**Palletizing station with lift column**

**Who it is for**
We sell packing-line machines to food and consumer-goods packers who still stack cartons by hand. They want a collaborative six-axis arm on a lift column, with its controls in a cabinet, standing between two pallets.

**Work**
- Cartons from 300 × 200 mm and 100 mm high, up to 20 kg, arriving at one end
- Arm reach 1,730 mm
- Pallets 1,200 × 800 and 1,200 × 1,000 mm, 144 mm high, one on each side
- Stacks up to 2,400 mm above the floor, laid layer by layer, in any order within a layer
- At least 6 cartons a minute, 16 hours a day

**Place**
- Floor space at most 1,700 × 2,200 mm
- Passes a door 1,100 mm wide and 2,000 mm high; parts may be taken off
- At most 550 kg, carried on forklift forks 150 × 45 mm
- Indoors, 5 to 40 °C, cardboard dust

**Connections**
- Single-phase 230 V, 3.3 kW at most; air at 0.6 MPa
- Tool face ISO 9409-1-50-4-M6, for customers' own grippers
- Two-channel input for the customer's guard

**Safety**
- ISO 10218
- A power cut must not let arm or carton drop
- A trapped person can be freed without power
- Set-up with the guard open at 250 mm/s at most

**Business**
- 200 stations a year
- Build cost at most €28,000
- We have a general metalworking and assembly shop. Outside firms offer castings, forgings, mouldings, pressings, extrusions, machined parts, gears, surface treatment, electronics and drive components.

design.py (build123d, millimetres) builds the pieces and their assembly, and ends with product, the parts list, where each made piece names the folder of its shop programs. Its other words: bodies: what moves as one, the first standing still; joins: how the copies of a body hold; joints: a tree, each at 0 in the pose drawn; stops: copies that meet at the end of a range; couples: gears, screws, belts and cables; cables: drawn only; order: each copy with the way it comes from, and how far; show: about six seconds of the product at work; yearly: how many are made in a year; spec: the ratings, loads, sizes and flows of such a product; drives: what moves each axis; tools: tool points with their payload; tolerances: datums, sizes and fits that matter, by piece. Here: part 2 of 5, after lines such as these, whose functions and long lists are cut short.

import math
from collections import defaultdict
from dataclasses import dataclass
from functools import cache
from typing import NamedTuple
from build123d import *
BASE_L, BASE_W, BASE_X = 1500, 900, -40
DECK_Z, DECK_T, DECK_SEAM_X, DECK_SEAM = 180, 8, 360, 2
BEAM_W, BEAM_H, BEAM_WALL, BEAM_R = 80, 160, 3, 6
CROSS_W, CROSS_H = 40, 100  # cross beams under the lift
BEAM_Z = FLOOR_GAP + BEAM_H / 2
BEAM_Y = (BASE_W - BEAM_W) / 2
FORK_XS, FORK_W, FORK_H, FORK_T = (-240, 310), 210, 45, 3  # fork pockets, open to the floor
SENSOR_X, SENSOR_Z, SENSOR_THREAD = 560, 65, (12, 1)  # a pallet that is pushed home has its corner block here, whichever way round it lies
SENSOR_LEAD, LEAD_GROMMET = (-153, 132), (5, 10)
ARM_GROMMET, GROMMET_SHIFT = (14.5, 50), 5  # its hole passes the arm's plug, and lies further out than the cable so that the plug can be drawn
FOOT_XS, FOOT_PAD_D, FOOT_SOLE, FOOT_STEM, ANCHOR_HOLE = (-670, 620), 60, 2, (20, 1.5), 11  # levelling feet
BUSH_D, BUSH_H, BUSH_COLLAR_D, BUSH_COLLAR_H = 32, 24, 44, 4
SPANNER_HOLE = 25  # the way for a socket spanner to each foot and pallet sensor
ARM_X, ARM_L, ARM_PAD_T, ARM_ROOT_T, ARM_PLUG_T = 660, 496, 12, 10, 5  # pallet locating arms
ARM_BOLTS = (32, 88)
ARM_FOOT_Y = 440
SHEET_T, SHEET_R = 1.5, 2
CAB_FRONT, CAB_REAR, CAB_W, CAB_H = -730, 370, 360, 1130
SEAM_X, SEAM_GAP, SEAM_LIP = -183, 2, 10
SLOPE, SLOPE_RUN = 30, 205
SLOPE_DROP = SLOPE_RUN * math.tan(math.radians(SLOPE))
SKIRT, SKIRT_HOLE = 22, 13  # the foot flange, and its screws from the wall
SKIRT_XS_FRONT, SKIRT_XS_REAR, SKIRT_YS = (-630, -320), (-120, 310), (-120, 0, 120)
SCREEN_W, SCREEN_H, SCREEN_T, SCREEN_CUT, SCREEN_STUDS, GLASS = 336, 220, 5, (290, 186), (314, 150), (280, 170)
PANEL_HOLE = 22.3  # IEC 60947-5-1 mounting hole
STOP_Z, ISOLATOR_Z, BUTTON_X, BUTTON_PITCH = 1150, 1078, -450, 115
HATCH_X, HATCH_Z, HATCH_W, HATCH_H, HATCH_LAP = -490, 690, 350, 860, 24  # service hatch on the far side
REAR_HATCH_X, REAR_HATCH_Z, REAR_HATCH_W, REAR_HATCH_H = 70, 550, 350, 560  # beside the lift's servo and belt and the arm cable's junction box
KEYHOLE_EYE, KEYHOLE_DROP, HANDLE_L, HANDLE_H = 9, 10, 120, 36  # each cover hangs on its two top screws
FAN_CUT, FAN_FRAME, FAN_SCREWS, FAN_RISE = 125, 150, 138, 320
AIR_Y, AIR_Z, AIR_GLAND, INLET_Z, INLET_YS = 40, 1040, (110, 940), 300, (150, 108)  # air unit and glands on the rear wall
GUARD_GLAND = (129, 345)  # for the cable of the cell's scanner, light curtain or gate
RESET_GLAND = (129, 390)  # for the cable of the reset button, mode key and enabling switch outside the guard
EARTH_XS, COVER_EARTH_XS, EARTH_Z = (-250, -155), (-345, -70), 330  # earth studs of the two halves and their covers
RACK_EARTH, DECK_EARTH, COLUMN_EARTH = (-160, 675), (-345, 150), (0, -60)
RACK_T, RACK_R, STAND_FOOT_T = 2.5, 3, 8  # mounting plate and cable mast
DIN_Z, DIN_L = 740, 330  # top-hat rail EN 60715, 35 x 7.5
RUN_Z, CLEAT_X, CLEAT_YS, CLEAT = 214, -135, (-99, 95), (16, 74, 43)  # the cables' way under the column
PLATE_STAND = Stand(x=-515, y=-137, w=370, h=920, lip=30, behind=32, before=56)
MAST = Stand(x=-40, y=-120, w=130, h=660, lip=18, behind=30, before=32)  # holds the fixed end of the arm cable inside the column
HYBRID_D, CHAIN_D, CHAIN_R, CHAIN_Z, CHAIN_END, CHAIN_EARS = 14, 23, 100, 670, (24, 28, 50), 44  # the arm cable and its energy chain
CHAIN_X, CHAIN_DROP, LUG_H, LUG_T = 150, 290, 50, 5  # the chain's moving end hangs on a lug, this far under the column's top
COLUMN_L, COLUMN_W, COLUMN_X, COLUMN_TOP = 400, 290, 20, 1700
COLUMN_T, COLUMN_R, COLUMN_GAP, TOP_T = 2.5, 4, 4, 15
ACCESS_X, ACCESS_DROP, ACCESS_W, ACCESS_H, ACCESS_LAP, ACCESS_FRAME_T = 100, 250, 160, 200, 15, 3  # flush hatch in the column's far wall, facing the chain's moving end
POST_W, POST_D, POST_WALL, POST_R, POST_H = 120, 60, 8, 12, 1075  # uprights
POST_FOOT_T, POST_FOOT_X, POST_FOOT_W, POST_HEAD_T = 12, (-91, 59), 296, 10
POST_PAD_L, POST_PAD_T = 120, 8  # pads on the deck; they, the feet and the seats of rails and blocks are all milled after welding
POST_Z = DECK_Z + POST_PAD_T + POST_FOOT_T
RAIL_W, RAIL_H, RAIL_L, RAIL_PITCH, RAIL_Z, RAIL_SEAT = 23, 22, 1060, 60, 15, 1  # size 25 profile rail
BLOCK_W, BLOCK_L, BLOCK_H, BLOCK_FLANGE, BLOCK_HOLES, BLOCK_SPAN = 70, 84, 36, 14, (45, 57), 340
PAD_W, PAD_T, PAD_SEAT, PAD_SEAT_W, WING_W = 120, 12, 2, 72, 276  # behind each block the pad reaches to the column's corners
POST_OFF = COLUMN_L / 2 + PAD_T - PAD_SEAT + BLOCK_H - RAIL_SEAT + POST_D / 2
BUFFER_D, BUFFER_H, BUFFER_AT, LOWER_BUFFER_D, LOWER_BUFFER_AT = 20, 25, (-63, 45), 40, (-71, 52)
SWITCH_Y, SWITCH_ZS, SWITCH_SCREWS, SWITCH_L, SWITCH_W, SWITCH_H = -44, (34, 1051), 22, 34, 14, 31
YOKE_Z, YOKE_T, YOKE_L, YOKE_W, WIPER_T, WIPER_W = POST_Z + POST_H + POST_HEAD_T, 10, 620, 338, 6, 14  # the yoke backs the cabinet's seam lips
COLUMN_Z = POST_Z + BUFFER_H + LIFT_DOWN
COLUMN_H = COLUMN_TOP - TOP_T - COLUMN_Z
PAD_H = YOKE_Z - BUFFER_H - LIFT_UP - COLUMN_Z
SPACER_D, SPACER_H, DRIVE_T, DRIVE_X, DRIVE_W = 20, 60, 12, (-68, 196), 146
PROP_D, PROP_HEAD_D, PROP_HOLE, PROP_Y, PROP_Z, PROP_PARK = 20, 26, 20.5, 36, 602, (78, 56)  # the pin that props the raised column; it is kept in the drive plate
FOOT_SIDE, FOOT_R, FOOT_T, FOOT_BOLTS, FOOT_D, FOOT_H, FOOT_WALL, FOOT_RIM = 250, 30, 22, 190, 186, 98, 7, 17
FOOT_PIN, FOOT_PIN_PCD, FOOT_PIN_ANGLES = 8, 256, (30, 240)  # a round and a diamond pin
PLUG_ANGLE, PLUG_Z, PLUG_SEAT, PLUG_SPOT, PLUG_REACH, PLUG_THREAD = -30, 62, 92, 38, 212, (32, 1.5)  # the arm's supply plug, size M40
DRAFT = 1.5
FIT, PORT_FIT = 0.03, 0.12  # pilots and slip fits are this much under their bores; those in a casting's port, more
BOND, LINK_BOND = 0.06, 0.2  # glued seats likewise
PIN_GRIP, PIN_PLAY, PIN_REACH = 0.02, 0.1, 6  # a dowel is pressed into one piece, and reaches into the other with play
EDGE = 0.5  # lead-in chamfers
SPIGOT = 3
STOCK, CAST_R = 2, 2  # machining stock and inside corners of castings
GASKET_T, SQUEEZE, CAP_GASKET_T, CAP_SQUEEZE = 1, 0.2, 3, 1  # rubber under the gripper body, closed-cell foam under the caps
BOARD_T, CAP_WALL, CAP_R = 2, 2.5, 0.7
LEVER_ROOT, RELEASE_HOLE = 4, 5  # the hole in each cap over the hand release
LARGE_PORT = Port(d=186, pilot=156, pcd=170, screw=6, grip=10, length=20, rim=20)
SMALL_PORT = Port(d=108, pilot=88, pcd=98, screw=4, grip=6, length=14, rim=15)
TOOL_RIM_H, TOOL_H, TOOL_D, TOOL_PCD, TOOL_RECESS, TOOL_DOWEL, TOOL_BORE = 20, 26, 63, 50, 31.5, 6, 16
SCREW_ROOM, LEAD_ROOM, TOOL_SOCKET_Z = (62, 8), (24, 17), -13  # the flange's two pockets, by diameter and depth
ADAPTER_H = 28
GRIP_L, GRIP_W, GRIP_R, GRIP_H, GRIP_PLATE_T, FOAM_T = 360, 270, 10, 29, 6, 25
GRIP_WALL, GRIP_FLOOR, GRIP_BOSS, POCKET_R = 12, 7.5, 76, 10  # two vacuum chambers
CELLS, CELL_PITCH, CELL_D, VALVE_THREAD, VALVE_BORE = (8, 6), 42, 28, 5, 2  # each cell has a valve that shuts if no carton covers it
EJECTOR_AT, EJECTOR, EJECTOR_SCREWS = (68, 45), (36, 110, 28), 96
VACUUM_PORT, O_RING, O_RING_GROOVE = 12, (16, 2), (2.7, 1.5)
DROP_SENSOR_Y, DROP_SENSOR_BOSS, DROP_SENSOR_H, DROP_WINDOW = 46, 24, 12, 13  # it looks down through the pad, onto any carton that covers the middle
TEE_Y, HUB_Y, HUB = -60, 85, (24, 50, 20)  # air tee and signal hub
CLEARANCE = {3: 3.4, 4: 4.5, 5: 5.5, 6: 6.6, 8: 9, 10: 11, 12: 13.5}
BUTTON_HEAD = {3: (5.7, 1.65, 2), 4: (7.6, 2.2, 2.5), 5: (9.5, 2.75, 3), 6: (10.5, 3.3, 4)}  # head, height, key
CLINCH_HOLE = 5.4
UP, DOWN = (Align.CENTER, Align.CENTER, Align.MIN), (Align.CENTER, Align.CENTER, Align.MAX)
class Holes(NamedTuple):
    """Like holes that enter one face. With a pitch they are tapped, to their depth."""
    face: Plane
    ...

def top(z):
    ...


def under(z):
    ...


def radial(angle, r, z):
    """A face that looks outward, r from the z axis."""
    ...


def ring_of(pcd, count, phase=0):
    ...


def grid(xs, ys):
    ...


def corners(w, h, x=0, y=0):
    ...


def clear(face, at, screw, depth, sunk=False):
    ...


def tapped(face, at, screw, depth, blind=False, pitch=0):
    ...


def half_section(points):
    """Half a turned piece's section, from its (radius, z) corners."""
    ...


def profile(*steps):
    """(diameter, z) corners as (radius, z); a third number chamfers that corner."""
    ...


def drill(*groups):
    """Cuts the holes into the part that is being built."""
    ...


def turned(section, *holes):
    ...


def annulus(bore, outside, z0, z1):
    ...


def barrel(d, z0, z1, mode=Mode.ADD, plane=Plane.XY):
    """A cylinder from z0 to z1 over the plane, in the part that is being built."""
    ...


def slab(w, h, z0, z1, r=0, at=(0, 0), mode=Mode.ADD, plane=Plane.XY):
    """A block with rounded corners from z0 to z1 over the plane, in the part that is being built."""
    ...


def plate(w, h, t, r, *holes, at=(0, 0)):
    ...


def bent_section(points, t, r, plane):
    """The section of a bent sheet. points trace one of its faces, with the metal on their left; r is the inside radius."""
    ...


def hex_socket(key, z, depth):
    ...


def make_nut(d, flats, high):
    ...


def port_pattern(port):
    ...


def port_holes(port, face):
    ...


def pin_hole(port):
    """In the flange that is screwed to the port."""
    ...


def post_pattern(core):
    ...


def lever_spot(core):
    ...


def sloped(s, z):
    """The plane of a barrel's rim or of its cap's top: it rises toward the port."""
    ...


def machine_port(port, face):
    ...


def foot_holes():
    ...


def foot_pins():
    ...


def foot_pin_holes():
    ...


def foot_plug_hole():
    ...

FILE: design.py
def foot_room_section(stock):
    lean, rim = math.tan(math.radians(DRAFT)), FOOT_H - FOOT_RIM
    relief, hollow, throat = FOOT_SIDE - 2 * FOOT_WALL, FOOT_D - 2 * FOOT_WALL, LARGE_PORT.pilot - 2 * STOCK
    return profile((0, -stock), (relief + 2 * lean * stock, -stock), (relief - lean * FOOT_T, FOOT_T / 2, 3), (hollow + 2 * lean * (FOOT_H - FOOT_T / 2), FOOT_T / 2, 5),
                   (hollow + 2 * lean * FOOT_RIM, rim, 3), (throat, rim, 3),
                   (throat - 2 * lean * (FOOT_H + stock - rim), FOOT_H + stock), (0, FOOT_H + stock))


def foot_casting(stock=0):
    """The foot as cast: drafted from its underside, with stock on its two faces."""
    lean = math.tan(math.radians(DRAFT))
    with BuildPart() as part:
        with BuildSketch(top(-stock)):
            RectangleRounded(FOOT_SIDE + 2 * stock * lean, FOOT_SIDE + 2 * stock * lean, FOOT_R + stock * lean)
        extrude(amount=FOOT_T + stock, taper=DRAFT)
        fillet(part.edges().group_by(Axis.Z)[-1], 3)
        revolve(half_section(profile((0, FOOT_T), (FOOT_D + 2 * lean * (FOOT_H - FOOT_T), FOOT_T), (FOOT_D - 2 * lean * stock, FOOT_H + stock), (0, FOOT_H + stock))), Axis.Z)
        fillet([e for e in part.edges().filter_by(GeomType.CIRCLE) if abs(e.center().Z - FOOT_T) < 0.01 and e.radius > FOOT_D / 2], 6)
        revolve(half_section(foot_room_section(stock)), Axis.Z, mode=Mode.SUBTRACT)
    return part.part


def make_foot():
    with BuildPart() as part:
        add(foot_casting())
        machine_port(LARGE_PORT, top(FOOT_H))
        barrel(PLUG_SPOT, 0, 10, Mode.SUBTRACT, foot_plug_hole().face)  # spot face for the socket
        drill(foot_holes(), foot_pin_holes(), foot_plug_hole())
    return part.part


def cap_body(s, wall=0):
    """The cap's outside, or with wall its inside; z = 0 lies in the middle of its rim."""
    lean, reach = math.tan(math.radians(DRAFT)), 20
    with BuildPart() as part:
        revolve(half_section(profile((0, -reach), (s.barrel - 2 * wall + 2 * lean * reach, -reach), (s.barrel - 2 * wall - 2 * lean * (s.cap_h + reach), s.cap_h + reach), (0, s.cap_h + reach))), Axis.Z)
        split(bisect_by=sloped(s, s.cap_h - wall), keep=Keep.BOTTOM)
        fillet(part.faces().filter_by(GeomType.PLANE).sort_by(Axis.Z)[-1].edges(), s.barrel / 24 - wall)
        if not wall:
            split(bisect_by=sloped(s, 0), keep=Keep.TOP)
    return part.part


def cap_room(s):
    """The cap's hollow, round its three screw bosses."""
    z, well = s.post_top - s.cap_z, BUTTON_HEAD[s.core.screw][0] + 2 * CAP_R
    with BuildPart() as part:
        add(cap_body(s, CAP_WALL))
        with Locations(*[(x, y, z) for x, y in post_pattern(s.core)]):
            Cone(well / 2 + 2, well / 2 + 3, s.cap_h, align=UP, mode=Mode.SUBTRACT)
        roof = max(part.faces().filter_by(GeomType.PLANE), key=lambda face: face.center().Z)
        fillet([edge for wire in roof.inner_wires() for edge in wire.edges()], CAP_R)
    return part.part


def cap_screw_z(s):
    return s.post_top - s.cap_z + CAP_WALL


def release_face(s):
    """The cap's top, over the brake's hand release."""
    x, y = lever_spot(s.core)
    return Plane((x, y, s.cap_h + x * math.tan(math.radians(s.slope))), z_dir=sloped(s, 0).z_dir)


def make_release_plug():
    """It is pulled out to push the hand release with a pin"""
    grip = RELEASE_HOLE + 0.2
    return turned(profile((0, -CAP_WALL - 1.2), (RELEASE_HOLE - 0.5, -CAP_WALL - 1.2), (RELEASE_HOLE + 1, -CAP_WALL), (grip, -CAP_WALL), (grip, 0), (RELEASE_HOLE + 2, 0), (RELEASE_HOLE + 2, 0.8, 0.4), (0, 0.8)))


def cap_skin(s):
    """The cap's outside, with its screw wells and the hole over the hand release."""
    well = BUTTON_HEAD[s.core.screw][0] + 2 * CAP_R
    with BuildPart() as release:
        barrel(RELEASE_HOLE, 0, 2 * s.cap_h, plane=Plane(Pos(*lever_spot(s.core))))
        split(bisect_by=sloped(s, s.cap_h - CAP_WALL), keep=Keep.TOP)
    with BuildPart() as part:
        add(cap_body(s))
        with Locations(*[(x, y, cap_screw_z(s)) for x, y in post_pattern(s.core)]):
            Cone(well / 2, well / 2 + 1, s.cap_h, align=UP, mode=Mode.SUBTRACT)
        fillet([e for e in part.edges().filter_by(GeomType.CIRCLE) if abs(e.radius - well / 2) < 0.001], CAP_R)
        drill(clear(top(cap_screw_z(s)), post_pattern(s.core), s.core.screw, CAP_WALL))
        add(release.part, mode=Mode.SUBTRACT)
    return part.part


def cap(s):
    with BuildPart() as part:
        add(cap_skin(s))
        add(cap_room(s), mode=Mode.SUBTRACT)
    return part.part


def cap_gasket(s):
    stretch = 1 / math.cos(math.radians(s.slope))
    with BuildPart() as part:
        with BuildSketch():
            for d, mode in ((s.barrel - 0.5, Mode.ADD), (s.barrel - 2 * s.wall, Mode.SUBTRACT)):
                Ellipse(stretch * d / 2, d / 2, mode=mode) if s.slope else Circle(d / 2, mode=mode)
        extrude(amount=CAP_GASKET_T)
    return part.part


def link_screw_faces(r, z):
    return [radial(90 * k, r, z) for k in range(4)]


def link_flange_section(link):
    p, sleeve = link.port, link.socket - LINK_BOND
    bore, end = link.d - 2 * (link.wall + link.screw + 1), p.grip + link.sleeve
    return profile((bore, -SPIGOT, 1), (p.pilot - PORT_FIT, -SPIGOT, EDGE), (p.pilot - PORT_FIT, 0), (p.d, 0, EDGE), (p.d, p.grip, EDGE), (sleeve, p.grip), (sleeve, end, 1), (bore, end, 1))


def link_flange_holes(link):
    p = link.port
    return [clear(top(p.grip), port_pattern(p), p.screw, p.grip), pin_hole(p),
            *[tapped(face, [(0, 0)], link.screw, link.screw + 2.5) for face in link_screw_faces(link.socket / 2, p.grip + link.sleeve / 2)]]


def link_flange(link):
    return turned(link_flange_section(link), *link_flange_holes(link))


def link_length(link):
    return link.span - 2 * link.port.grip


def link_tube_holes(link):
    return [clear(face, [(0, 0)], link.screw, link.wall + 0.5) for z in (link.sleeve / 2, link_length(link) - link.sleeve / 2) for face in link_screw_faces(link.d / 2, z)]


def link_tube_section(link):
    bore, depth, end = link.d - 2 * link.wall, link.sleeve + 2, link_length(link)
    return profile((link.socket, 0, EDGE), (link.d, 0), (link.d, end), (link.socket, end, EDGE), (link.socket, end - depth), (bore, end - depth - 1), (bore, depth + 1), (link.socket, depth))


def link_tube(link):
    return turned(link_tube_section(link), *link_tube_holes(link))


def band_section(link):
    wide, narrow = link.port.d - link.band_grip, link.d - link.band_grip
    return profile((wide, 0), (link.band_d, 0, 1), (link.band_d, link.band_l, 3), (narrow, link.band_l), (narrow, link.band_l - 3), (wide, link.band_l - 3, 1.5))


def band(link):
    """A rubber band over a tube flange's screws."""
    return turned(band_section(link))


def tool_flange_section():
    p = SMALL_PORT
    return profile((TOOL_RECESS, -TOOL_H, EDGE), (TOOL_D - FIT, -TOOL_H, EDGE), (TOOL_D - FIT, -TOOL_RIM_H), (p.d, -TOOL_RIM_H, 1), (p.d, 0, EDGE), (p.pilot, 0, EDGE), (p.pilot, -SPIGOT - 1),
                   (SCREW_ROOM[0], -SPIGOT - 1), (SCREW_ROOM[0], -SCREW_ROOM[1]), (LEAD_ROOM[0], -SCREW_ROOM[1], EDGE), (LEAD_ROOM[0], -LEAD_ROOM[1]),
                   (TOOL_BORE, -LEAD_ROOM[1], EDGE), (TOOL_BORE, 6 - TOOL_H), (TOOL_RECESS, 6 - TOOL_H))


def tool_pattern():
    return ring_of(TOOL_PCD, 4, 45)


def tool_socket_hole():
    return tapped(radial(90, SMALL_PORT.d / 2, TOOL_SOCKET_Z), [(0, 0)], 8, 7, pitch=1)


def tool_flange_holes():
    lead = Holes(tool_socket_hole().face, [(0, 0)], 7, (SMALL_PORT.d - LEAD_ROOM[0]) / 2 + 1)
    return [*port_holes(SMALL_PORT, top(0)), tapped(under(-TOOL_H), tool_pattern(), 6, 12.5, blind=True),
            Holes(under(-TOOL_H), [(TOOL_PCD / 2, 0)], TOOL_DOWEL, 7, blind=True, reamed=True), lead, tool_socket_hole()]


def make_tool_flange():
    return turned(tool_flange_section(), *tool_flange_holes())


def make_tool_socket():
    return turned(profile((0, -6), (8, -6), (8, 0), (11, 0), (11, 3), (8, 3), (8, 8), (5, 8), (5, 4), (0, 4)))


def make_arm_socket():
    """The white hood of the arm's supply plug; z points away from the foot."""
    thread, end = PLUG_THREAD[0], PLUG_REACH - PLUG_SEAT - 19
    return turned(profile((4, -8), (thread, -8), (thread, 0), (PLUG_SPOT - 1, 0), (PLUG_SPOT - 1, 14), (42, 14, 2), (42, end, 2), (4, end)))


def make_arm_plug():
    """Its black elbow, which turns the cable down (+x)."""
    z = PLUG_REACH - PLUG_SEAT
    with BuildPart() as part:
        barrel(32, z - 19, z)
        with Locations((0, 0, z)):
            Sphere(17)
        barrel(30, 0, 38, plane=radial(0, 0, z))
        barrel(4, z - 19, z + 3, Mode.SUBTRACT)  # air passage
        barrel(3.5, 0, 18, Mode.SUBTRACT, radial(0, 0, z))
        barrel(15, 18, 38, Mode.SUBTRACT, radial(0, 0, z))
    return part.part


# ================================================================ Gripper (z = 0 is the top of its body)
def adapter_section():
    pilot = TOOL_RECESS - FIT
    return profile((TOOL_BORE, -SPIGOT), (pilot, -SPIGOT, EDGE), (pilot, 0), (TOOL_D + 7, 0, 1), (TOOL_D + 7, ADAPTER_H, 1), (pilot, ADAPTER_H), (pilot, ADAPTER_H + 5, EDGE), (TOOL_BORE, ADAPTER_H + 5, EDGE))


def adapter_holes():
    return [clear(top(ADAPTER_H), tool_pattern(), 6, ADAPTER_H), Holes(top(ADAPTER_H), [(TOOL_PCD / 2, 0)], TOOL_DOWEL, 6, blind=True, reamed=True),
            Holes(under(0), [(-TOOL_PCD / 2, 0)], TOOL_DOWEL, 6, blind=True, reamed=True), Holes(radial(-90, TOOL_D / 2 + 3.5, ADAPTER_H / 2 - 2), [(0, 0)], 14, TOOL_D / 2 + 1)]


def make_gripper_adapter():
    return turned(adapter_section(), *adapter_holes())


def grip_pattern():
    x, y = (GRIP_L - GRIP_WALL) / 2, (GRIP_W - GRIP_WALL) / 2
    return grid((-0.8 * x, -0.4 * x, 0, 0.4 * x, 0.8 * x), (-y, y)) + grid((-x, 0, x), (-y / 2, y / 2))


def cell_pattern():
    cells = grid(*[[(k - (n - 1) / 2) * CELL_PITCH for k in range(n)] for n in CELLS])
    return [c for c in cells if math.hypot(*c) > GRIP_BOSS / 2 + VALVE_THREAD]


def chambers():
    with BuildSketch() as sketch:
        Rectangle(GRIP_L - 2 * GRIP_WALL, GRIP_W - 2 * GRIP_WALL)
        Rectangle(GRIP_WALL, GRIP_W, mode=Mode.SUBTRACT)
        Circle(GRIP_BOSS / 2, mode=Mode.SUBTRACT)
        SlotCenterToCenter(2 * DROP_SENSOR_Y, DROP_SENSOR_BOSS, rotation=90, mode=Mode.SUBTRACT)
        fillet(sketch.vertices().filter_by(lambda v: abs(v.Y) > 1 and abs(abs(v.Y) - DROP_SENSOR_Y) > 1), POCKET_R + 1)
    return sketch.sketch


def ejector_spots():
    return [(side * EJECTOR_AT[0], EJECTOR_AT[1]) for side in (-1, 1)]


def gripper_body_holes():
    return [clear(under(-GRIP_H), tool_pattern(), 6, GRIP_H)._replace(sink=(11, GRIP_H - 21)),
            tapped(under(-GRIP_H), grip_pattern(), 4, 11, blind=True),
            tapped(top(0), [(x, y + k * EJECTOR_SCREWS / 2) for x, y in ejector_spots() for k in (-1, 1)], 3, 4.8, blind=True),
            Holes(top(0), ejector_spots(), VACUUM_PORT, GRIP_FLOOR), Holes(top(0), [(-TOOL_PCD / 2, 0)], TOOL_DOWEL, 7, blind=True, reamed=True),
            tapped(top(0), [(0, TEE_Y + y) for _, y in tee_holes().at] + [(0, HUB_Y + y) for _, y in hub_holes().at], 3, 8, blind=True),
            tapped(under(-GRIP_H), [(0, -DROP_SENSOR_Y)], SENSOR_THREAD[0], GRIP_H + EDGE, blind=True, pitch=SENSOR_THREAD[1])]


def make_gripper_body():
    with BuildPart() as part:
        slab(GRIP_L, GRIP_W, -GRIP_H, 0, GRIP_R)
        extrude(Pos(0, 0, -GRIP_H) * chambers(), GRIP_H - GRIP_FLOOR, dir=(0, 0, 1), mode=Mode.SUBTRACT)
        barrel(TOOL_RECESS, -SPIGOT - 1, 0, Mode.SUBTRACT)
        drill(*gripper_body_holes())
    return part.part


def key_holes(t, d=12):
    """The way for the four screws that hold the gripper on the tool flange."""
    return Holes(top(t), tool_pattern(), d, t)


def drop_window(t):
    return Holes(top(t), [(0, DROP_SENSOR_Y)], DROP_WINDOW, t)


def make_gripper_gasket():
    with BuildPart() as part:
        slab(GRIP_L, GRIP_W, 0, GASKET_T, GRIP_R)
        extrude(chambers(), GASKET_T, dir=(0, 0, 1), mode=Mode.SUBTRACT)
        drill(clear(top(GASKET_T), grip_pattern(), 4, GASKET_T), key_holes(GASKET_T), drop_window(GASKET_T))
    return part.part


def suction_plate_holes():
    return [clear(under(0), grip_pattern(), 4, GRIP_PLATE_T)._replace(cone=9.4), tapped(under(0), cell_pattern(), VALVE_THREAD, GRIP_PLATE_T),
            key_holes(GRIP_PLATE_T), drop_window(GRIP_PLATE_T)]


def make_suction_plate():
    return plate(GRIP_L, GRIP_W, GRIP_PLATE_T, GRIP_R, *suction_plate_holes())


def make_cell_valve():
    """It is screwed in, and out for cleaning, through its cell; its ball and sieve are not drawn"""
    with BuildPart() as part:
        add(make_nut(VALVE_BORE, 8, 4))
        revolve(half_section(annulus(VALVE_BORE, VALVE_THREAD, -GRIP_PLATE_T, 0)), Axis.Z)
    return part.part


def make_suction_foam():
    return plate(GRIP_L, GRIP_W, FOAM_T, GRIP_R, Holes(top(FOAM_T), cell_pattern(), CELL_D, FOAM_T), key_holes(FOAM_T, 18), drop_window(FOAM_T))


def ejector_holes():
    return clear(top(EJECTOR[2]), [(0, k * EJECTOR_SCREWS / 2) for k in (-1, 1)], 3, EJECTOR[2])._replace(sink=(6, EJECTOR[2] - 14))


def make_ejector():
    w, l, h = EJECTOR
    with BuildPart() as part:
        slab(w, l, 0, h, 3)
        barrel(VACUUM_PORT, 0, h / 2, Mode.SUBTRACT)
        revolve(half_section(annulus(O_RING[0], O_RING[0] + 2 * O_RING_GROOVE[0], 0, O_RING_GROOVE[1])), Axis.Z, mode=Mode.SUBTRACT)
        barrel(12, 0, 10, plane=radial(-90, l / 2, h / 2))  # push-in fitting
        barrel(16, 0, 22, plane=radial(90, l / 2, h / 2))  # silencer
        drill(ejector_holes())
    return part.part


def tee_holes():
    return clear(top(12), [(0, -11)], 3, 12)


def make_air_tee():
    with BuildPart() as part:
        barrel(14, -22, 22, plane=radial(0, 0, 12))
        barrel(13, 0, 16, plane=radial(90, 0, 12))
        slab(12, 22, 0, 12, 2, (0, -6))
        barrel(4, -22, 22, Mode.SUBTRACT, radial(0, 0, 12))
        barrel(3.8, 0, 16, Mode.SUBTRACT, radial(90, 0, 12))
        drill(tee_holes())
    return part.part


def hub_holes():
    return clear(top(HUB[2]), [(0, k * (HUB[1] / 2 - 6)) for k in (-1, 1)], 3, HUB[2])._replace(sink=(6, HUB[2] - 12))


def make_signal_hub():
    return plate(*HUB, 3, hub_holes())


def make_drop_sensor():
    """Its lens lies 32 over the foam's face, so it sees a carton that is held and none that is 20 lower. Its locknut is drawn as one with it"""
    d = SENSOR_THREAD[0]
    with BuildPart() as part:
        revolve(half_section(profile((0, -GRIP_H), (d, -GRIP_H, EDGE), (d, DROP_SENSOR_H, 1), (0, DROP_SENSOR_H))), Axis.Z)
        add(make_nut(d, 17, 4))
    return part.part


# ================================================================ Base
def box_tube(w, h, wall, r, plane):
    with BuildSketch(plane) as sketch:
        RectangleRounded(w, h, r)
        RectangleRounded(w - 2 * wall, h - 2 * wall, r - wall, mode=Mode.SUBTRACT)
    return sketch.sketch


def beam(length, w=BEAM_W, h=BEAM_H, mitred=False):
    """A frame tube along x, in the part that is being built; a mitred one has its long side toward -y."""
    extrude(box_tube(w, h, BEAM_WALL, BEAM_R, Plane.YZ), length / 2, both=True)
    for side in (-1, 1) if mitred else ():
        split(bisect_by=Plane((side * (length - w) / 2, 0, 0), z_dir=(side, 1, 0)), keep=Keep.BOTTOM)


def side_beam_holes(side):
    """For the feet's bushes, their spanner, the pallet sensor and its window. side: -1 for the near beam, 1 for the far one."""
    inner, outer = [Plane((SENSOR_X - BASE_X, k * BEAM_W / 2, SENSOR_Z - BEAM_Z), x_dir=(1, 0, 0), z_dir=(0, k, 0)) for k in (-side, side)]
    feet = [(x - BASE_X, 0) for x in FOOT_XS]
    return [Holes(under(-BEAM_H / 2), feet, BUSH_D + 0.5, BEAM_WALL), Holes(top(BEAM_H / 2), feet, SPANNER_HOLE, BEAM_WALL),
            tapped(inner, [(0, 0)], SENSOR_THREAD[0], BEAM_WALL, pitch=SENSOR_THREAD[1]), Holes(outer, [(0, 0)], SPANNER_HOLE, BEAM_WALL)]


def make_near_side_beam():
    with BuildPart() as part:
        beam(BASE_L, mitred=True)
        for x in FORK_XS:
            slab(FORK_W + 0.4, 2 * BEAM_W, -BEAM_H / 2, FORK_H - BEAM_H / 2, at=(x - BASE_X, 0), mode=Mode.SUBTRACT)
        drill(*side_beam_holes(-1))
    return part.part


def make_far_side_beam():
    return mirror(make_near_side_beam(), Plane.XZ)


def make_end_beam():
    with BuildPart() as part:
        beam(BASE_W, mitred=True)
    return part.part


def make_fork_pocket():
    x = FORK_W / 2
    with BuildPart() as part:
        extrude(bent_section([(x, 0), (x, FORK_H), (-x, FORK_H), (-x, 0)], FORK_T, FORK_T, Plane.XZ), BASE_W / 2, both=True)
    return part.part


def cross_beam_vent():
    return Holes(under(-CROSS_H / 2), [(0, 0)], 8, BEAM_WALL)


def make_cross_beam():
    with BuildPart() as part:
        beam(BASE_W - 2 * BEAM_W, CROSS_W, CROSS_H)
        drill(cross_beam_vent())
    return part.part


def pallet_arm_holes():
    foot = [(ARM_FOOT_Y - ARM_L / 2, 0)]
    return [Holes(under(-BEAM_H / 2), foot, BUSH_D + 0.5, BEAM_WALL), Holes(top(BEAM_H / 2), foot, SPANNER_HOLE, BEAM_WALL)]


def make_pallet_arm():
    with BuildPart() as part:
        beam(ARM_L)
        drill(*pallet_arm_holes())
    return part.part


def arm_pad_holes():
    return [tapped(top(ARM_PAD_T), corners(*ARM_BOLTS), 10, ARM_PAD_T)]


def make_pallet_arm_pad():
    return plate(BEAM_W, BEAM_H - 2 * BEAM_R, ARM_PAD_T, BEAM_R, *arm_pad_holes())


def arm_root_holes():
    return clear(top(ARM_ROOT_T), corners(*ARM_BOLTS), 10, ARM_ROOT_T)


def make_pallet_arm_root():
    return plate(BEAM_W, BEAM_H, ARM_ROOT_T, BEAM_R, arm_root_holes())


def make_tube_plug():
    """Its gripping ribs are not drawn"""
    with BuildPart() as part:
        slab(BEAM_W, BEAM_H, 0, ARM_PLUG_T, BEAM_R)
        fillet(part.edges().group_by(Axis.Z)[-1], 3)
        extrude(box_tube(BEAM_W - 2 * BEAM_WALL, BEAM_H - 2 * BEAM_WALL, 2, BEAM_R - BEAM_WALL, Plane.XY), -20)
    return part.part


def foot_bush_section():
    bore = FOOT_STEM[0]
    return profile((bore, -BUSH_COLLAR_H), (BUSH_COLLAR_D, -BUSH_COLLAR_H, EDGE), (BUSH_COLLAR_D, 0), (BUSH_D, 0), (BUSH_D, BUSH_H, 1), (bore, BUSH_H))


def make_foot_bush():
    return turned(foot_bush_section())


def make_levelling_foot():
    """It is turned from above by its socket, and an M10 floor anchor is then set through its stem."""
    stem = FOOT_STEM[0]
    with BuildPart() as part:
        revolve(half_section(profile((ANCHOR_HOLE, FOOT_SOLE), (FOOT_PAD_D, FOOT_SOLE), (FOOT_PAD_D, FOOT_SOLE + 4, 2), (stem, FOOT_SOLE + 4), (stem, 55, 1), (ANCHOR_HOLE, 55))), Axis.Z)
        hex_socket(12, 55, 12)
    return part.part


def make_foot_sole():
    return turned(annulus(ANCHOR_HOLE + 4, FOOT_PAD_D, 0, FOOT_SOLE))


def make_blanking_plug():
    """Its gripping ribs are drawn as a plain oversize"""
    grip = SPANNER_HOLE + 0.8
    return turned(profile((0, 0), (SPANNER_HOLE - 6, 0), (SPANNER_HOLE - 6, -7), (grip, -7, 1), (grip, 0), (SPANNER_HOLE + 4, 0), (SPANNER_HOLE + 4, 1.5, 0.5), (0, 1.5)))


def make_pallet_sensor():
    """It goes in through its window and comes out the same way, with its lead; z points away from the pallet."""
    d = SENSOR_THREAD[0]
    with BuildPart() as part:
        revolve(half_section(profile((0, -35), (d, -35), (d, 12), (9, 12), (9, 25), (0, 25))), Axis.Z)
        with BuildSketch(top(-BEAM_WALL)):
            RegularPolygon(17 / 2, 6, major_radius=False)
        extrude(amount=-4)
    return part.part


def upright_frames():
    """Rear and front; the rail lies on an upright's -x side."""
    return [Pos(COLUMN_X + POST_OFF, 0, POST_Z), Pos(COLUMN_X - POST_OFF, 0, POST_Z) * Rot(0, 0, 180)]


def on_uprights(points):
    return [tuple((frame * Pos(*p)).position)[:2] for frame in upright_frames() for p in points]


def upright_foot_pattern():
    return grid((-48, 48), (-132, -88, 88, 132))


def spacer_pattern():
    return grid((DRIVE_X[0] + 16, DRIVE_X[1] - 16), (16 - DRIVE_W / 2, DRIVE_W / 2 - 16))


def skirt_pattern(xs, end):
    return grid(xs, (-CAB_W / 2 - SKIRT_HOLE, CAB_W / 2 + SKIRT_HOLE)) + grid([end + math.copysign(SKIRT_HOLE, end)], SKIRT_YS)


def stand_foot_pattern(stand):
    return grid((stand.x - stand.w / 2 + 15, stand.x + stand.w / 2 - 15), (stand.y - stand.behind + 14, stand.y + stand.before - 12))


def cleat_holes():
    return clear(top(CLEAT[2]), [(0, k * (CLEAT[1] / 2 - 8)) for k in (-1, 1)], 6, CLEAT[2], sunk=True)


def make_cable_cleat():
    """Its two halves and their rubber lining are drawn as one"""
    with BuildPart() as part:
        slab(*CLEAT[:2], 0, CLEAT[2], 3)
        slab(CLEAT[0], 44, RUN_Z - DECK_Z - 5.1, RUN_Z - DECK_Z + 5.1, mode=Mode.SUBTRACT)
        drill(cleat_holes())
    return part.part


def sensor_leads():
    return [(SENSOR_LEAD[0], k * SENSOR_LEAD[1]) for k in (-1, 1)]


def frame_feet():
    return grid(FOOT_XS, (-BEAM_Y, BEAM_Y))


def deck_holes(side):
    """side: -1 for the plate in front of the seam, 1 for the one behind it."""
    six = skirt_pattern(SKIRT_XS_FRONT, CAB_FRONT) + skirt_pattern(SKIRT_XS_REAR, CAB_REAR) + stand_foot_pattern(PLATE_STAND) + stand_foot_pattern(MAST)
    six += [DECK_EARTH] + [(CLEAT_X, y + dy) for y in CLEAT_YS for _, dy in cleat_holes().at]
    face = top(DECK_T)
    groups = [tapped(face, six, 6, DECK_T), tapped(face, spacer_pattern(), 8, DECK_T), Holes(face, on_uprights(upright_foot_pattern()), 10, DECK_T),
              Holes(face, sensor_leads(), LEAD_GROMMET[1], DECK_T), Holes(face, frame_feet(), SPANNER_HOLE, DECK_T)]
    return [h._replace(at=at) for h in groups if (at := [p for p in h.at if (p[0] - DECK_SEAM_X) * side > 0])]


def deck_plate(side):
    seam, end = DECK_SEAM_X + side * DECK_SEAM / 2, BASE_X + side * BASE_L / 2
    return plate(abs(end - seam), BASE_W, DECK_T, 3, *deck_holes(side), at=((seam + end) / 2, 0))


def make_deck():
    return deck_plate(-1)


def make_rear_deck():
    return deck_plate(1)


# ================================================================ Cabinet (z = 0 on the deck)
def far_face(x, z):
    return Plane((x, CAB_W / 2, z - DECK_Z), x_dir=(-1, 0, 0), z_dir=(0, 1, 0))


def hatch_face():
    return far_face(HATCH_X, HATCH_Z)


def rear_hatch_face():
    return far_face(REAR_HATCH_X, REAR_HATCH_Z)


def front_face(z=DECK_Z):
    return Plane((CAB_FRONT, 0, z - DECK_Z), x_dir=(0, -1, 0), z_dir=(-1, 0, 0))


def rear_face(z=DECK_Z):
    return Plane((CAB_REAR, 0, z - DECK_Z), x_dir=(0, 1, 0), z_dir=(1, 0, 0))

def screen_face():
    tilt = math.radians(SLOPE)
    return Plane((CAB_FRONT + SLOPE_RUN / 2, 0, CAB_H - SLOPE_DROP / 2), x_dir=(0, -1, 0), z_dir=(-math.sin(tilt), 0, math.cos(tilt)))


def hatch_pattern(w, h, rows):
    return grid((-(w + HATCH_LAP) / 2, (w + HATCH_LAP) / 2), [h * (k / (rows - 1) - 0.5) for k in range(rows)])


def open_hatch(face, w, h, rows):
    slab(w, h, -SHEET_T, 0, 10, mode=Mode.SUBTRACT, plane=face)
    drill(Holes(face, hatch_pattern(w, h, rows), CLINCH_HOLE, SHEET_T))


def skirt_holes(xs, end):
    return Holes(top(SHEET_T), skirt_pattern(xs, end), 7.5, SHEET_T)


def cabinet_side(end, screws):
    """The near side of one half: a wall with a foot flange turned out and a lip turned in at the seam."""
    way, zone, y = math.copysign(1, end), SHEET_T + SHEET_R, -CAB_W / 2
    seam = SEAM_X + way * SEAM_GAP / 2
    roof = [(end, CAB_H)] if way > 0 else [(end + SLOPE_RUN, CAB_H), (end, CAB_H - SLOPE_DROP)]
    lip = [(seam + way * SEAM_LIP, y), (seam, y), (seam, y + SEAM_LIP)]
    with BuildPart() as part:
        with BuildSketch(Plane.XZ.offset(CAB_W / 2)) as wall:
            with BuildLine():
                Polyline((end, zone), (seam + way * zone, zone), (seam + way * zone, CAB_H), *roof, close=True)
            make_face()
            fillet([wall.vertices().sort_by_distance(corner)[0] for corner in roof], zone)
        extrude(amount=SHEET_T, dir=(0, 1, 0))
        foot = [(y - SKIRT, 0), (y + SHEET_T, 0), (y + SHEET_T, 10)]
        extrude(bent_section(foot, SHEET_T, SHEET_R, Plane.YZ.offset(end)), abs(end - seam) - zone, dir=(-way, 0, 0))
        slab(2 * SKIRT, SKIRT - SHEET_R - 1, 0, SHEET_T, 4, (end, y - (SKIRT + SHEET_R + 1) / 2))
        extrude(bent_section(lip if way < 0 else lip[::-1], SHEET_T, SHEET_R, top(zone + 2)), CAB_H - zone - 4, dir=(0, 0, 1))
        drill(skirt_holes(screws, end))
    return part.part


def make_near_front_side():
    return cabinet_side(CAB_FRONT, SKIRT_XS_FRONT)


def make_earth_stud():
    return turned(profile((0, 0), (5, 0), (5, 12, 0.6), (0, 12)))


def make_far_front_side():
    with BuildPart() as part:
        add(mirror(make_near_front_side(), Plane.XZ, mode=Mode.PRIVATE))
        open_hatch(hatch_face(), HATCH_W, HATCH_H, 4)
        drill(Holes(far_face(EARTH_XS[0], EARTH_Z), [(0, 0)], 5, SHEET_T))
    return part.part


def make_near_rear_side():
    return cabinet_side(CAB_REAR, SKIRT_XS_REAR)


def make_far_rear_side():
    with BuildPart() as part:
        add(mirror(make_near_rear_side(), Plane.XZ, mode=Mode.PRIVATE))
        open_hatch(rear_hatch_face(), REAR_HATCH_W, REAR_HATCH_H, 3)
        drill(Holes(far_face(EARTH_XS[1], EARTH_Z), [(0, 0)], 5, SHEET_T))
    return part.part


def button_spots():
    return [(BUTTON_X, k * BUTTON_PITCH) for k in (-1, 0, 1)]


def make_console():
    """Front wall, screen slope and front top in one strip."""
    path = [(SEAM_X - SEAM_GAP / 2, CAB_H), (CAB_FRONT + SLOPE_RUN, CAB_H), (CAB_FRONT, CAB_H - SLOPE_DROP), (CAB_FRONT, SHEET_T), (CAB_FRONT - SKIRT, SHEET_T)]
    with BuildPart() as part:
        extrude(bent_section(path, SHEET_T, SHEET_R, Plane.XZ), CAB_W / 2 - SHEET_T, both=True)
        slab(*SCREEN_CUT, -SHEET_T, 0, 3, mode=Mode.SUBTRACT, plane=screen_face())
        drill(clear(screen_face(), corners(*SCREEN_STUDS), 4, SHEET_T), skirt_holes((), CAB_FRONT), Holes(top(CAB_H), button_spots(), PANEL_HOLE, SHEET_T),
              *[Holes(front_face(z), [(0, 0)], PANEL_HOLE, SHEET_T) for z in (STOP_Z, ISOLATOR_Z)])
    return part.part


def gland_spots():
    return [(y, INLET_Z - DECK_Z) for y in INLET_YS] + [(y, z - DECK_Z) for y, z in (AIR_GLAND, GUARD_GLAND, RESET_GLAND)]


def air_unit_pattern():
    return [(-17, 0), (17, 0)]


def make_rear_wall():
    """Rear wall and rear top in one strip, notched for the column."""
    path = [(CAB_REAR + SKIRT, SHEET_T), (CAB_REAR, SHEET_T), (CAB_REAR, CAB_H), (SEAM_X + SEAM_GAP / 2, CAB_H)]
    with BuildPart() as part:
        extrude(bent_section(path, SHEET_T, SHEET_R, Plane.XZ), CAB_W / 2 - SHEET_T, both=True)
        slab(2 * COLUMN_L, COLUMN_W + 2 * COLUMN_GAP, CAB_H - SHEET_T, CAB_H, 6, (COLUMN_X - COLUMN_L / 2 + COLUMN_GAP, 0), Mode.SUBTRACT)
        drill(skirt_holes((), CAB_REAR), Holes(rear_face(), gland_spots(), 20.5, SHEET_T),
              clear(rear_face(AIR_Z), [(AIR_Y + x, y) for x, y in air_unit_pattern()], 4, SHEET_T))
    return part.part


def cover_holes(w, h, rows):
    return Holes(top(SHEET_T), hatch_pattern(w, h, rows), 5.5, SHEET_T)


def cover_earth_hole(x, hatch_x, hatch_z):
    return Holes(top(SHEET_T), [(hatch_x - x, EARTH_Z - hatch_z)], 5, SHEET_T)


def handle_holes():
    return [tapped(under(0), [(k * HANDLE_L / 2, 0) for k in (-1, 1)], 4, 10)]


def cover(w, h, rows):
    """A cover with its screw holes, keyholes and handle holes, in the part that is being built."""
    screws = cover_holes(w, h, rows)
    slab(w + 2 * HATCH_LAP, h + 2 * HATCH_LAP, 0, SHEET_T, 8)
    drill(screws, clear(top(SHEET_T), handle_holes()[0].at, 4, SHEET_T))
    with BuildSketch() as keyholes:
        with Locations(*[(x, y - KEYHOLE_DROP) for x, y in screws.at if y == h / 2]):
            Circle(KEYHOLE_EYE / 2)
            Rectangle(screws.d, KEYHOLE_DROP, align=(Align.CENTER, Align.MIN))
    extrude(keyholes.sketch, SHEET_T, mode=Mode.SUBTRACT)


def make_service_cover():
    with BuildPart() as part:
        cover(HATCH_W, HATCH_H, 4)
        for y in (-FAN_RISE, FAN_RISE):
            slab(FAN_CUT, FAN_CUT, 0, SHEET_T, 2, (0, y), Mode.SUBTRACT)
            drill(clear(top(SHEET_T), corners(FAN_SCREWS, FAN_SCREWS, 0, y), 4, SHEET_T))
        drill(cover_earth_hole(COVER_EARTH_XS[0], HATCH_X, HATCH_Z))
    return part.part


def make_rear_cover():
    with BuildPart() as part:
        cover(REAR_HATCH_W, REAR_HATCH_H, 3)
        drill(cover_earth_hole(COVER_EARTH_XS[1], REAR_HATCH_X, REAR_HATCH_Z))
    return part.part


def make_cover_handle():
    with BuildPart() as part:
        slab(HANDLE_L + 12, 12, HANDLE_H - 10, HANDLE_H, 5)
        with Locations(*handle_holes()[0].at):
            Cylinder(5, HANDLE_H - 10, align=UP)
        drill(*handle_holes())
    return part.part


def grille_holes():
    return [tapped(under(0), corners(FAN_SCREWS, FAN_SCREWS), 4, 6)]


def grille(depth):
    with BuildPart() as part:
        slab(FAN_FRAME, FAN_FRAME, 0, 8, 5)
        slab(FAN_CUT - 1, FAN_CUT - 1, -depth, 0, 3)
        barrel(FAN_CUT - 9, -depth, 4, Mode.SUBTRACT)
        for k in range(-4, 5):
            slab(FAN_CUT - 9, 7, 0, 8, at=(0, 12.5 * k), mode=Mode.SUBTRACT)  # louvres
        drill(*grille_holes())
    return part.part


def make_filter_fan():
    with BuildPart() as part:
        add(grille(50))
        barrel(45, -50, -20)
        slab(FAN_CUT - 5, 6, -50, -46)
        slab(6, FAN_CUT - 5, -50, -46)
    return part.part


def make_outlet_filter():
    return grille(12)


def make_screen():
    with BuildPart() as part:
        slab(SCREEN_W, SCREEN_H, 0, SCREEN_T, 6)
        chamfer(part.edges().group_by(Axis.Z)[-1], 1.5)
        slab(*GLASS, SCREEN_T - 2, SCREEN_T, mode=Mode.SUBTRACT)
        slab(SCREEN_CUT[0] - 2, SCREEN_CUT[1] - 2, -36, 0, 3)
        with Locations(*corners(*SCREEN_STUDS)):
            Cylinder(2, 10, align=DOWN)
    return part.part


def make_screen_glass():
    return plate(*GLASS, 2, 0)


def stem():
    """The threaded stem of a panel control, with its contacts behind."""
    return (0, -45), (19, -45), (19, -14), (22, -14), (22, 0)


def make_stop_button():
    return turned(profile(*stem(), (56, 0), (56, 2), (46, 2), (44, 16, 2), (0, 16)))


def make_stop_head():
    return turned(profile((0, 16), (20, 16), (20, 20), (42, 20), (42, 28), (34, 33), (18, 35), (0, 35)))


def make_isolator_plate():
    with BuildPart() as part:
        slab(64, 68, 0, 14, 10)
        fillet(part.edges().group_by(Axis.Z)[-1], 3)
        revolve(half_section(profile(*stem(), (0, 0))), Axis.Z)
    return part.part


def make_isolator_knob():
    with BuildPart() as part:
        revolve(half_section(profile((0, 14), (46, 14), (44, 25, 2), (0, 25))), Axis.Z)
        slab(44, 13, 25, 42, 5)
    return part.part


def make_isolator_block():
    with BuildPart() as part:
        slab(45, 55, -75, -20, 2)
        barrel(19, -45, -20, Mode.SUBTRACT)
    return part.part


def make_push_button():
    return turned(profile(*stem(), (29, 0), (29, 7, 1), (0, 7)))


def make_button_cap():
    return turned(profile((0, 7), (23, 7), (23, 18, 3), (0, 18)))


def make_gland():
    return turned(profile((8.5, -10), (20, -10), (20, 0), (26, 0), (26, 6), (23, 6), (23, 24, 4), (8.5, 24)))


def make_mains_inlet():
    with BuildPart() as part:
        revolve(half_section(profile((0, -24), (18, -24), (18, -10), (20, -10), (20, 0), (30, 0), (30, 5), (26, 5), (26, 26, 1), (21, 26), (21, 8), (0, 8))), Axis.Z)
        with Locations(*[(x, y, 8) for x, y in ring_of(10, 3, 90)]):
            Cylinder(1.25, 12, align=UP)
    return part.part


def air_unit_holes():
    return [tapped(under(0), air_unit_pattern(), 4, 8)]


def make_air_unit():
    upright = Plane((0, 0, 28), z_dir=(0, 1, 0))
    with BuildPart() as part:
        slab(52, 44, 0, 56, 4)
        barrel(44, -110, 0, plane=upright)  # bowl
        barrel(36, 0, 70, plane=upright)  # knob
        barrel(38, 56, 72)  # gauge
        drill(*air_unit_holes())
    return part.part


class Case(NamedTuple):
    """A bought unit on the mounting plate or the mast: what it is, its case, where it sits and what it weighs"""
    what: str
    w: float
    h: float
    depth: float
    at: tuple
    grams: float


CASES = {
    "Arm controller": Case("robot controller 24 V 60 W with CAN and EtherCAT", 300, 170, 150, (0, 130), 4500),
    "Arm supply": Case("power supply 230 V to 48 V 3000 W with fans", 278, 178, 64, (0, 350), 4000),
    "Lift drive": Case("servo drive 230 V 750 W with safe torque off, two safe brake outputs, a counter input and a braking chopper", 55, 150, 170, (-125, 560), 1300),
    "Lift resistor": Case("braking resistor 50 ohm 300 W in an aluminium case, with thermal switch", 215, 60, 30, (-70, 868), 600),
    "Brake shunt": Case("shunt regulator for 48 V with a 1 ohm resistor, 300 W mean and 2700 W for 1 s", 90, 150, 80, (-35, 560), 1400),
    "IO box": Case("input and output box 24 V, 16 in and 16 out", 130, 150, 50, (95, 560), 600),
}
MODULES = {
    "Breaker": Case("circuit breaker 230 V C16, 2 poles, with 30 mA RCD", 36, 85, 70, (146, DIN_Z), 250),
    "Control supply": Case("power supply 230 V to 24 V 240 W", 60, 125, 113, (95, DIN_Z), 900),
    "Safety relay": Case("configurable safety relay 24 V: four inputs of 2 channels, two monitored resets, contactor feedback, delayed contacts", 45, 100, 115, (39, DIN_Z), 350),
    "Contactor": Case("twin safety contactor 25 A with mirror contacts, 24 V coils with diodes", 90, 77, 85, (-31, DIN_Z), 900),
    "Arm breaker": Case("circuit breaker 60 V DC C40, with a 1 A fused terminal", 24, 85, 70, (-89, DIN_Z), 150),
    "Terminals": Case("terminal blocks 4 mm2 with earth blocks", 62, 80, 46, (-133, DIN_Z), 200),
}
JUNCTION = Case("junction box for a hybrid cable: 48 V 60 A, earth, bus and air", 80, 70, 50, (10, MAST.h - 70), 350)


def case_holes(case):
    return clear(top(2), corners(case.w - 20, case.h + 12), 4, 2)


def cased(case):
    strip = (14, case.h - 16, (0, 0)) if case.h > case.w else (case.w - 16, 14, (0, 20 - case.h / 2))
    with BuildPart() as part:
        slab(case.w, case.h + 24, 0, 2, 2)
        slab(case.w, case.h, 2, case.depth, 2)
        slab(*strip[:2], case.depth - 8, case.depth, at=strip[2], mode=Mode.SUBTRACT)  # socket strip
        drill(case_holes(case))
    return part.part


def din_module(case):
    with BuildPart() as part:
        slab(case.w, case.h, 4, 0.7 * case.depth)
        slab(case.w, 45, 4, case.depth)
        slab(case.w, 35, 6.5, 7.5, mode=Mode.SUBTRACT)  # its clip grips the rail's lips
        slab(case.w, 33.8, 4, 7.5, mode=Mode.SUBTRACT)
    return part.part


def din_holes():
    return clear(top(1), [(k * (DIN_L / 2 - 15), 0) for k in (-1, 0, 1)], 4, 1)


def make_din_rail():
    with BuildPart() as part:
        slab(DIN_L, 27, 0, 7.5)
        slab(DIN_L, 35, 6.5, 7.5)
        slab(DIN_L, 25, 1, 7.5, mode=Mode.SUBTRACT)
        drill(din_holes())
    return part.part


def stand_face(stand):
    return Plane((stand.x, stand.y, 0), x_dir=(-1, 0, 0), z_dir=(0, 1, 0))


def clinch_spots(*cases):
    return [(case.at[0] + x, case.at[1] + y) for case in cases for x, y in case_holes(case).at]


def rack_spots():
    return clinch_spots(*CASES.values()) + [(x, DIN_Z) for x, _ in din_holes().at]


def channel(stand, *holes):
    x0, x1, back = stand.x - stand.w / 2, stand.x + stand.w / 2, stand.y - stand.lip
    with BuildPart() as part:
        extrude(bent_section([(x1, back), (x1, stand.y), (x0, stand.y), (x0, back)], RACK_T, RACK_R, top(STAND_FOOT_T)), stand.h - STAND_FOOT_T, dir=(0, 0, 1))
        drill(*[Holes(stand_face(stand), spots, d, RACK_T) for spots, d in holes])
    return part.part


def stand_foot_holes(stand):
    return clear(top(STAND_FOOT_T), stand_foot_pattern(stand), 6, STAND_FOOT_T)


def stand_foot(stand):
    return plate(stand.w + 10, stand.behind + stand.before, STAND_FOOT_T, 4, stand_foot_holes(stand), at=(stand.x, stand.y + (stand.before - stand.behind) / 2))


def make_mounting_plate():
    return channel(PLATE_STAND, (rack_spots(), CLINCH_HOLE), ([RACK_EARTH], 5))


def make_mounting_plate_foot():
    return stand_foot(PLATE_STAND)


def chain_spot():
    """The chain's fixed end, on the mast's face."""
    return MAST.x + 2 * CHAIN_R - CHAIN_X, CHAIN_Z - DECK_Z


def chain_end_holes(t):
    return clear(top(t), [(k * CHAIN_EARS / 2, 0) for k in (-1, 1)], 4, t)


def make_chain_end():
    """Its clamp, which grips the cable, is drawn as one with it"""
    w, h, length = CHAIN_END
    with BuildPart() as part:
        slab(CHAIN_EARS + 10, 20, 0, 2, 3)
        slab(w, length, 0, h)
        barrel(HYBRID_D, -length / 2, length / 2, Mode.SUBTRACT, Plane((0, 0, h / 2), z_dir=(0, 1, 0)))
        drill(chain_end_holes(2))
    return part.part


def mast_spots():
    x, y = chain_spot()
    return clinch_spots(JUNCTION) + [(x + dx, y) for dx, _ in chain_end_holes(2).at]


def make_cable_mast():
    return channel(MAST, (mast_spots(), CLINCH_HOLE))


def make_cable_mast_foot():
    return stand_foot(MAST)


# ================================================================ Lift
def rail_face(x=RAIL_SEAT - POST_D / 2):
    """On an upright: x up along the rail, z toward the column."""
    return Plane((x, 0, 0), x_dir=(0, 0, 1), z_dir=(-1, 0, 0))


def rail_pattern(start=0):
    return [(start + 20 + k * RAIL_PITCH, 0) for k in range(RAIL_L // RAIL_PITCH + 1)]


def upright_holes():
    switches = [(z + k * SWITCH_SCREWS / 2, SWITCH_Y) for z in SWITCH_ZS for k in (-1, 1)]
    return [tapped(rail_face(), rail_pattern(RAIL_Z), 6, POST_WALL - RAIL_SEAT), tapped(rail_face(-POST_D / 2), switches, 4, POST_WALL)]


def prop_hole():
    return Holes(rail_face(-POST_D / 2), [(PROP_Z, PROP_Y)], PROP_HOLE, POST_D)


def prop_section():
    """Its shank goes through the rear upright, and the block pad comes down on its head: 1.5 kN bends it with 80 MPa."""
    head = POST_OFF - (POST_D + COLUMN_L) / 2
    return profile((0, -POST_D), (PROP_D, -POST_D, 1), (PROP_D, 0), (PROP_HEAD_D, 0, EDGE), (PROP_HEAD_D, head, 1), (0, head))


def make_prop_pin():
    return turned(prop_section())


def make_upright():
    with BuildPart() as part:
        extrude(box_tube(POST_D, POST_W, POST_WALL, POST_R, Plane.XY), POST_H)
        slab(POST_H + 16, RAIL_W + 0.2, 0, RAIL_SEAT, 8, (RAIL_Z + POST_H / 2, 0), Mode.SUBTRACT, rail_face())
        drill(*upright_holes(), prop_hole())
    return part.part


def upright_foot_holes():
    return [clear(top(POST_FOOT_T), upright_foot_pattern(), 8, POST_FOOT_T), tapped(top(POST_FOOT_T), [LOWER_BUFFER_AT], 8, POST_FOOT_T)]


def upright_foot_blank(stock=0):
    with BuildPart() as part:
        slab(POST_FOOT_X[1] - POST_FOOT_X[0], POST_FOOT_W, -stock, POST_FOOT_T, 8, (sum(POST_FOOT_X) / 2, 0))
    return part.part


def make_upright_foot():
    with BuildPart() as part:
        add(upright_foot_blank())
        drill(*upright_foot_holes())
    return part.part


def upright_pad_holes():
    return [tapped(top(POST_PAD_T), upright_foot_pattern(), 8, POST_PAD_T)]


def upright_pad_blank(stock=0):
    return plate(POST_PAD_L, POST_FOOT_W, POST_PAD_T + stock, 8)


def make_upright_pad():
    with BuildPart() as part:
        add(upright_pad_blank())
        drill(*upright_pad_holes())
    return part.part


def upright_head_holes():
    return [tapped(top(POST_HEAD_T), [(0, y) for y in (-28, 0, 28)], 8, POST_HEAD_T)]


def make_upright_head():
    return plate(POST_D - 4, POST_W - 4, POST_HEAD_T, POST_R - 2, *upright_head_holes())


def yoke_holes():
    return [clear(top(YOKE_T), on_uprights(upright_head_holes()[0].at), 8, YOKE_T), tapped(top(YOKE_T), on_uprights([BUFFER_AT]), 6, YOKE_T)]


def make_yoke():
    with BuildPart() as part:
        with BuildSketch() as outline:
            with Locations((COLUMN_X, 0)):
                Rectangle(YOKE_L, YOKE_W)
                chamfer(outline.vertices(), 85)
                fillet(outline.vertices(), 15)
                RectangleRounded(COLUMN_L + 6, COLUMN_W + 6, 3, mode=Mode.SUBTRACT)
        extrude(amount=YOKE_T)
        drill(*yoke_holes())
    return part.part


def make_column_wiper():
    with BuildPart() as part:
        slab(COLUMN_L + 2 * WIPER_W, COLUMN_W + 2 * WIPER_W, 0, WIPER_T, 10)
        slab(COLUMN_L + 0.4, COLUMN_W + 0.4, 0, WIPER_T, 0.5, mode=Mode.SUBTRACT)
    return part.part


def rail_section(play):
    w, waist = RAIL_W / 2 + play, RAIL_W / 2 - 3 + play
    half = [(w, 0), (w, 7), (waist, 10), (waist, 13 - play), (w, 16 - play), (w, RAIL_H + play)]
    with BuildSketch(Plane.YZ) as sketch:
        with BuildLine():
            Polyline(*half, *[(-y, z) for y, z in half[::-1]], close=True)
        make_face()
    return sketch.sketch


def rail_holes():
    return Holes(top(RAIL_H), rail_pattern(), 7, RAIL_H, sink=(11, 9))


def make_guide_rail():
    with BuildPart() as part:
        extrude(rail_section(0), RAIL_L, dir=(1, 0, 0))
        drill(rail_holes())
    return part.part


def block_holes():
    return clear(under(BLOCK_H - BLOCK_FLANGE), corners(*BLOCK_HOLES), 6, BLOCK_FLANGE)


def make_guide_block():
    with BuildPart() as part:
        slab(BLOCK_L, 44, 5.5, BLOCK_H - 2)
        slab(58, BLOCK_W, BLOCK_H - BLOCK_FLANGE, BLOCK_H)
        extrude(rail_section(0.05), BLOCK_L, both=True, mode=Mode.SUBTRACT)
        drill(block_holes())
    return part.part


def block_heights():
    return [(PAD_H + k * BLOCK_SPAN) / 2 for k in (-1, 1)]


def block_pad_holes():
    return [tapped(top(PAD_T - PAD_SEAT), [p for z in block_heights() for p in corners(*BLOCK_HOLES, z)], 6, PAD_T - PAD_SEAT)]


def pad_jig_holes():
    """They set the pad in the welding jig."""
    return Holes(top(PAD_T), grid(block_heights(), (30 - WING_W / 2, WING_W / 2 - 30)), CLEARANCE[6], PAD_T)


def block_pad_blank():
    """Its wings take the blocks' push and pull into the column's side walls."""
    with BuildPart() as part:
        with BuildSketch() as outline:
            Rectangle(PAD_H, PAD_W, align=(Align.MIN, Align.CENTER))
            with Locations(*[(z, 0) for z in block_heights()]):
                Rectangle(PAD_H - BLOCK_SPAN, WING_W)
            fillet(outline.vertices(), 10)
        extrude(amount=PAD_T)
        drill(pad_jig_holes())
    return part.part


def make_block_pad():
    with BuildPart() as part:
        add(block_pad_blank())
        slab(2 * PAD_H, PAD_SEAT_W, PAD_T - PAD_SEAT, PAD_T, at=(PAD_H / 2, 0), mode=Mode.SUBTRACT)
        drill(*block_pad_holes())
    return part.part


def column_walls(side):
    """Two walls of the column, in the part that is being built; the halves are welded at opposite corners. side: -1 for the near half, 1 for the far one."""
    x, y = side * COLUMN_L / 2, side * COLUMN_W / 2
    extrude(bent_section([(x, side * COLUMN_T - y), (x, y), (-x, y)], COLUMN_T, COLUMN_R, Plane.XY), COLUMN_H, dir=(0, 0, 1))


def make_column_half():
    with BuildPart() as part:
        column_walls(-1)
    return part.part


def access_face():
    """On the far half."""
    return Plane((ACCESS_X - COLUMN_X, COLUMN_W / 2, COLUMN_TOP - ACCESS_DROP - COLUMN_Z), x_dir=(-1, 0, 0), z_dir=(0, 1, 0))


def make_far_column_half():
    with BuildPart() as part:
        column_walls(1)
        slab(ACCESS_W + 2 * ACCESS_LAP, ACCESS_H + 2 * ACCESS_LAP, -COLUMN_T, 0, 10, mode=Mode.SUBTRACT, plane=access_face())
    return part.part


def access_pattern():
    return grid((-(ACCESS_W + ACCESS_LAP) / 2, (ACCESS_W + ACCESS_LAP) / 2), (-ACCESS_H / 2, 0, ACCESS_H / 2))


def access_frame_holes():
    return [tapped(top(ACCESS_FRAME_T), access_pattern(), 3, ACCESS_FRAME_T)]


def make_column_hatch_frame():
    with BuildPart() as part:
        slab(ACCESS_W + 2 * ACCESS_LAP + 20, ACCESS_H + 2 * ACCESS_LAP + 20, 0, ACCESS_FRAME_T, 10)
        slab(ACCESS_W, ACCESS_H, 0, ACCESS_FRAME_T, 10, mode=Mode.SUBTRACT)
        drill(*access_frame_holes())
    return part.part


def column_cover_holes():
    return clear(top(COLUMN_T), access_pattern(), 3, COLUMN_T)._replace(cone=2.24 * 3)


def make_column_cover():
    """It lies flush with the wall, since it passes the wiper."""
    return plate(ACCESS_W + 2 * ACCESS_LAP - 1, ACCESS_H + 2 * ACCESS_LAP - 1, COLUMN_T, 9.5, column_cover_holes())


def lug_holes():
    return [tapped(top(LUG_T), chain_end_holes(2).at, 4, LUG_T)]


def make_chain_lug():
    """Its -x edge is welded to the column's rear wall."""
    wall, tip = CHAIN_X - (COLUMN_X + COLUMN_L / 2 - COLUMN_T), CHAIN_EARS / 2 + 10
    return plate(tip - wall, LUG_H, LUG_T, 0, *lug_holes(), at=((tip + wall) / 2, 0))


def plug_spot():
    return ring_of(2 * PLUG_REACH, 1, PLUG_ANGLE)[0]


def grommet_spot():
    return ring_of(2 * (PLUG_REACH + GROMMET_SHIFT), 1, PLUG_ANGLE)[0]


def top_plate_holes():
    return [tapped(top(TOP_T), corners(FOOT_BOLTS, FOOT_BOLTS), 12, TOP_T), clear(top(TOP_T), rod_end_holes()[0].at, 8, TOP_T), tapped(top(TOP_T), [COLUMN_EARTH], 6, TOP_T),
            Holes(top(TOP_T), foot_pins(), FOOT_PIN - PIN_GRIP, FOOT_PIN, blind=True, reamed=True)]


def column_top_blank(stock=0):
    return plate(COLUMN_L, COLUMN_W, TOP_T + stock, COLUMN_R + COLUMN_T, Holes(top(TOP_T + stock), [grommet_spot()], ARM_GROMMET[1], TOP_T + stock), at=(COLUMN_X, 0))
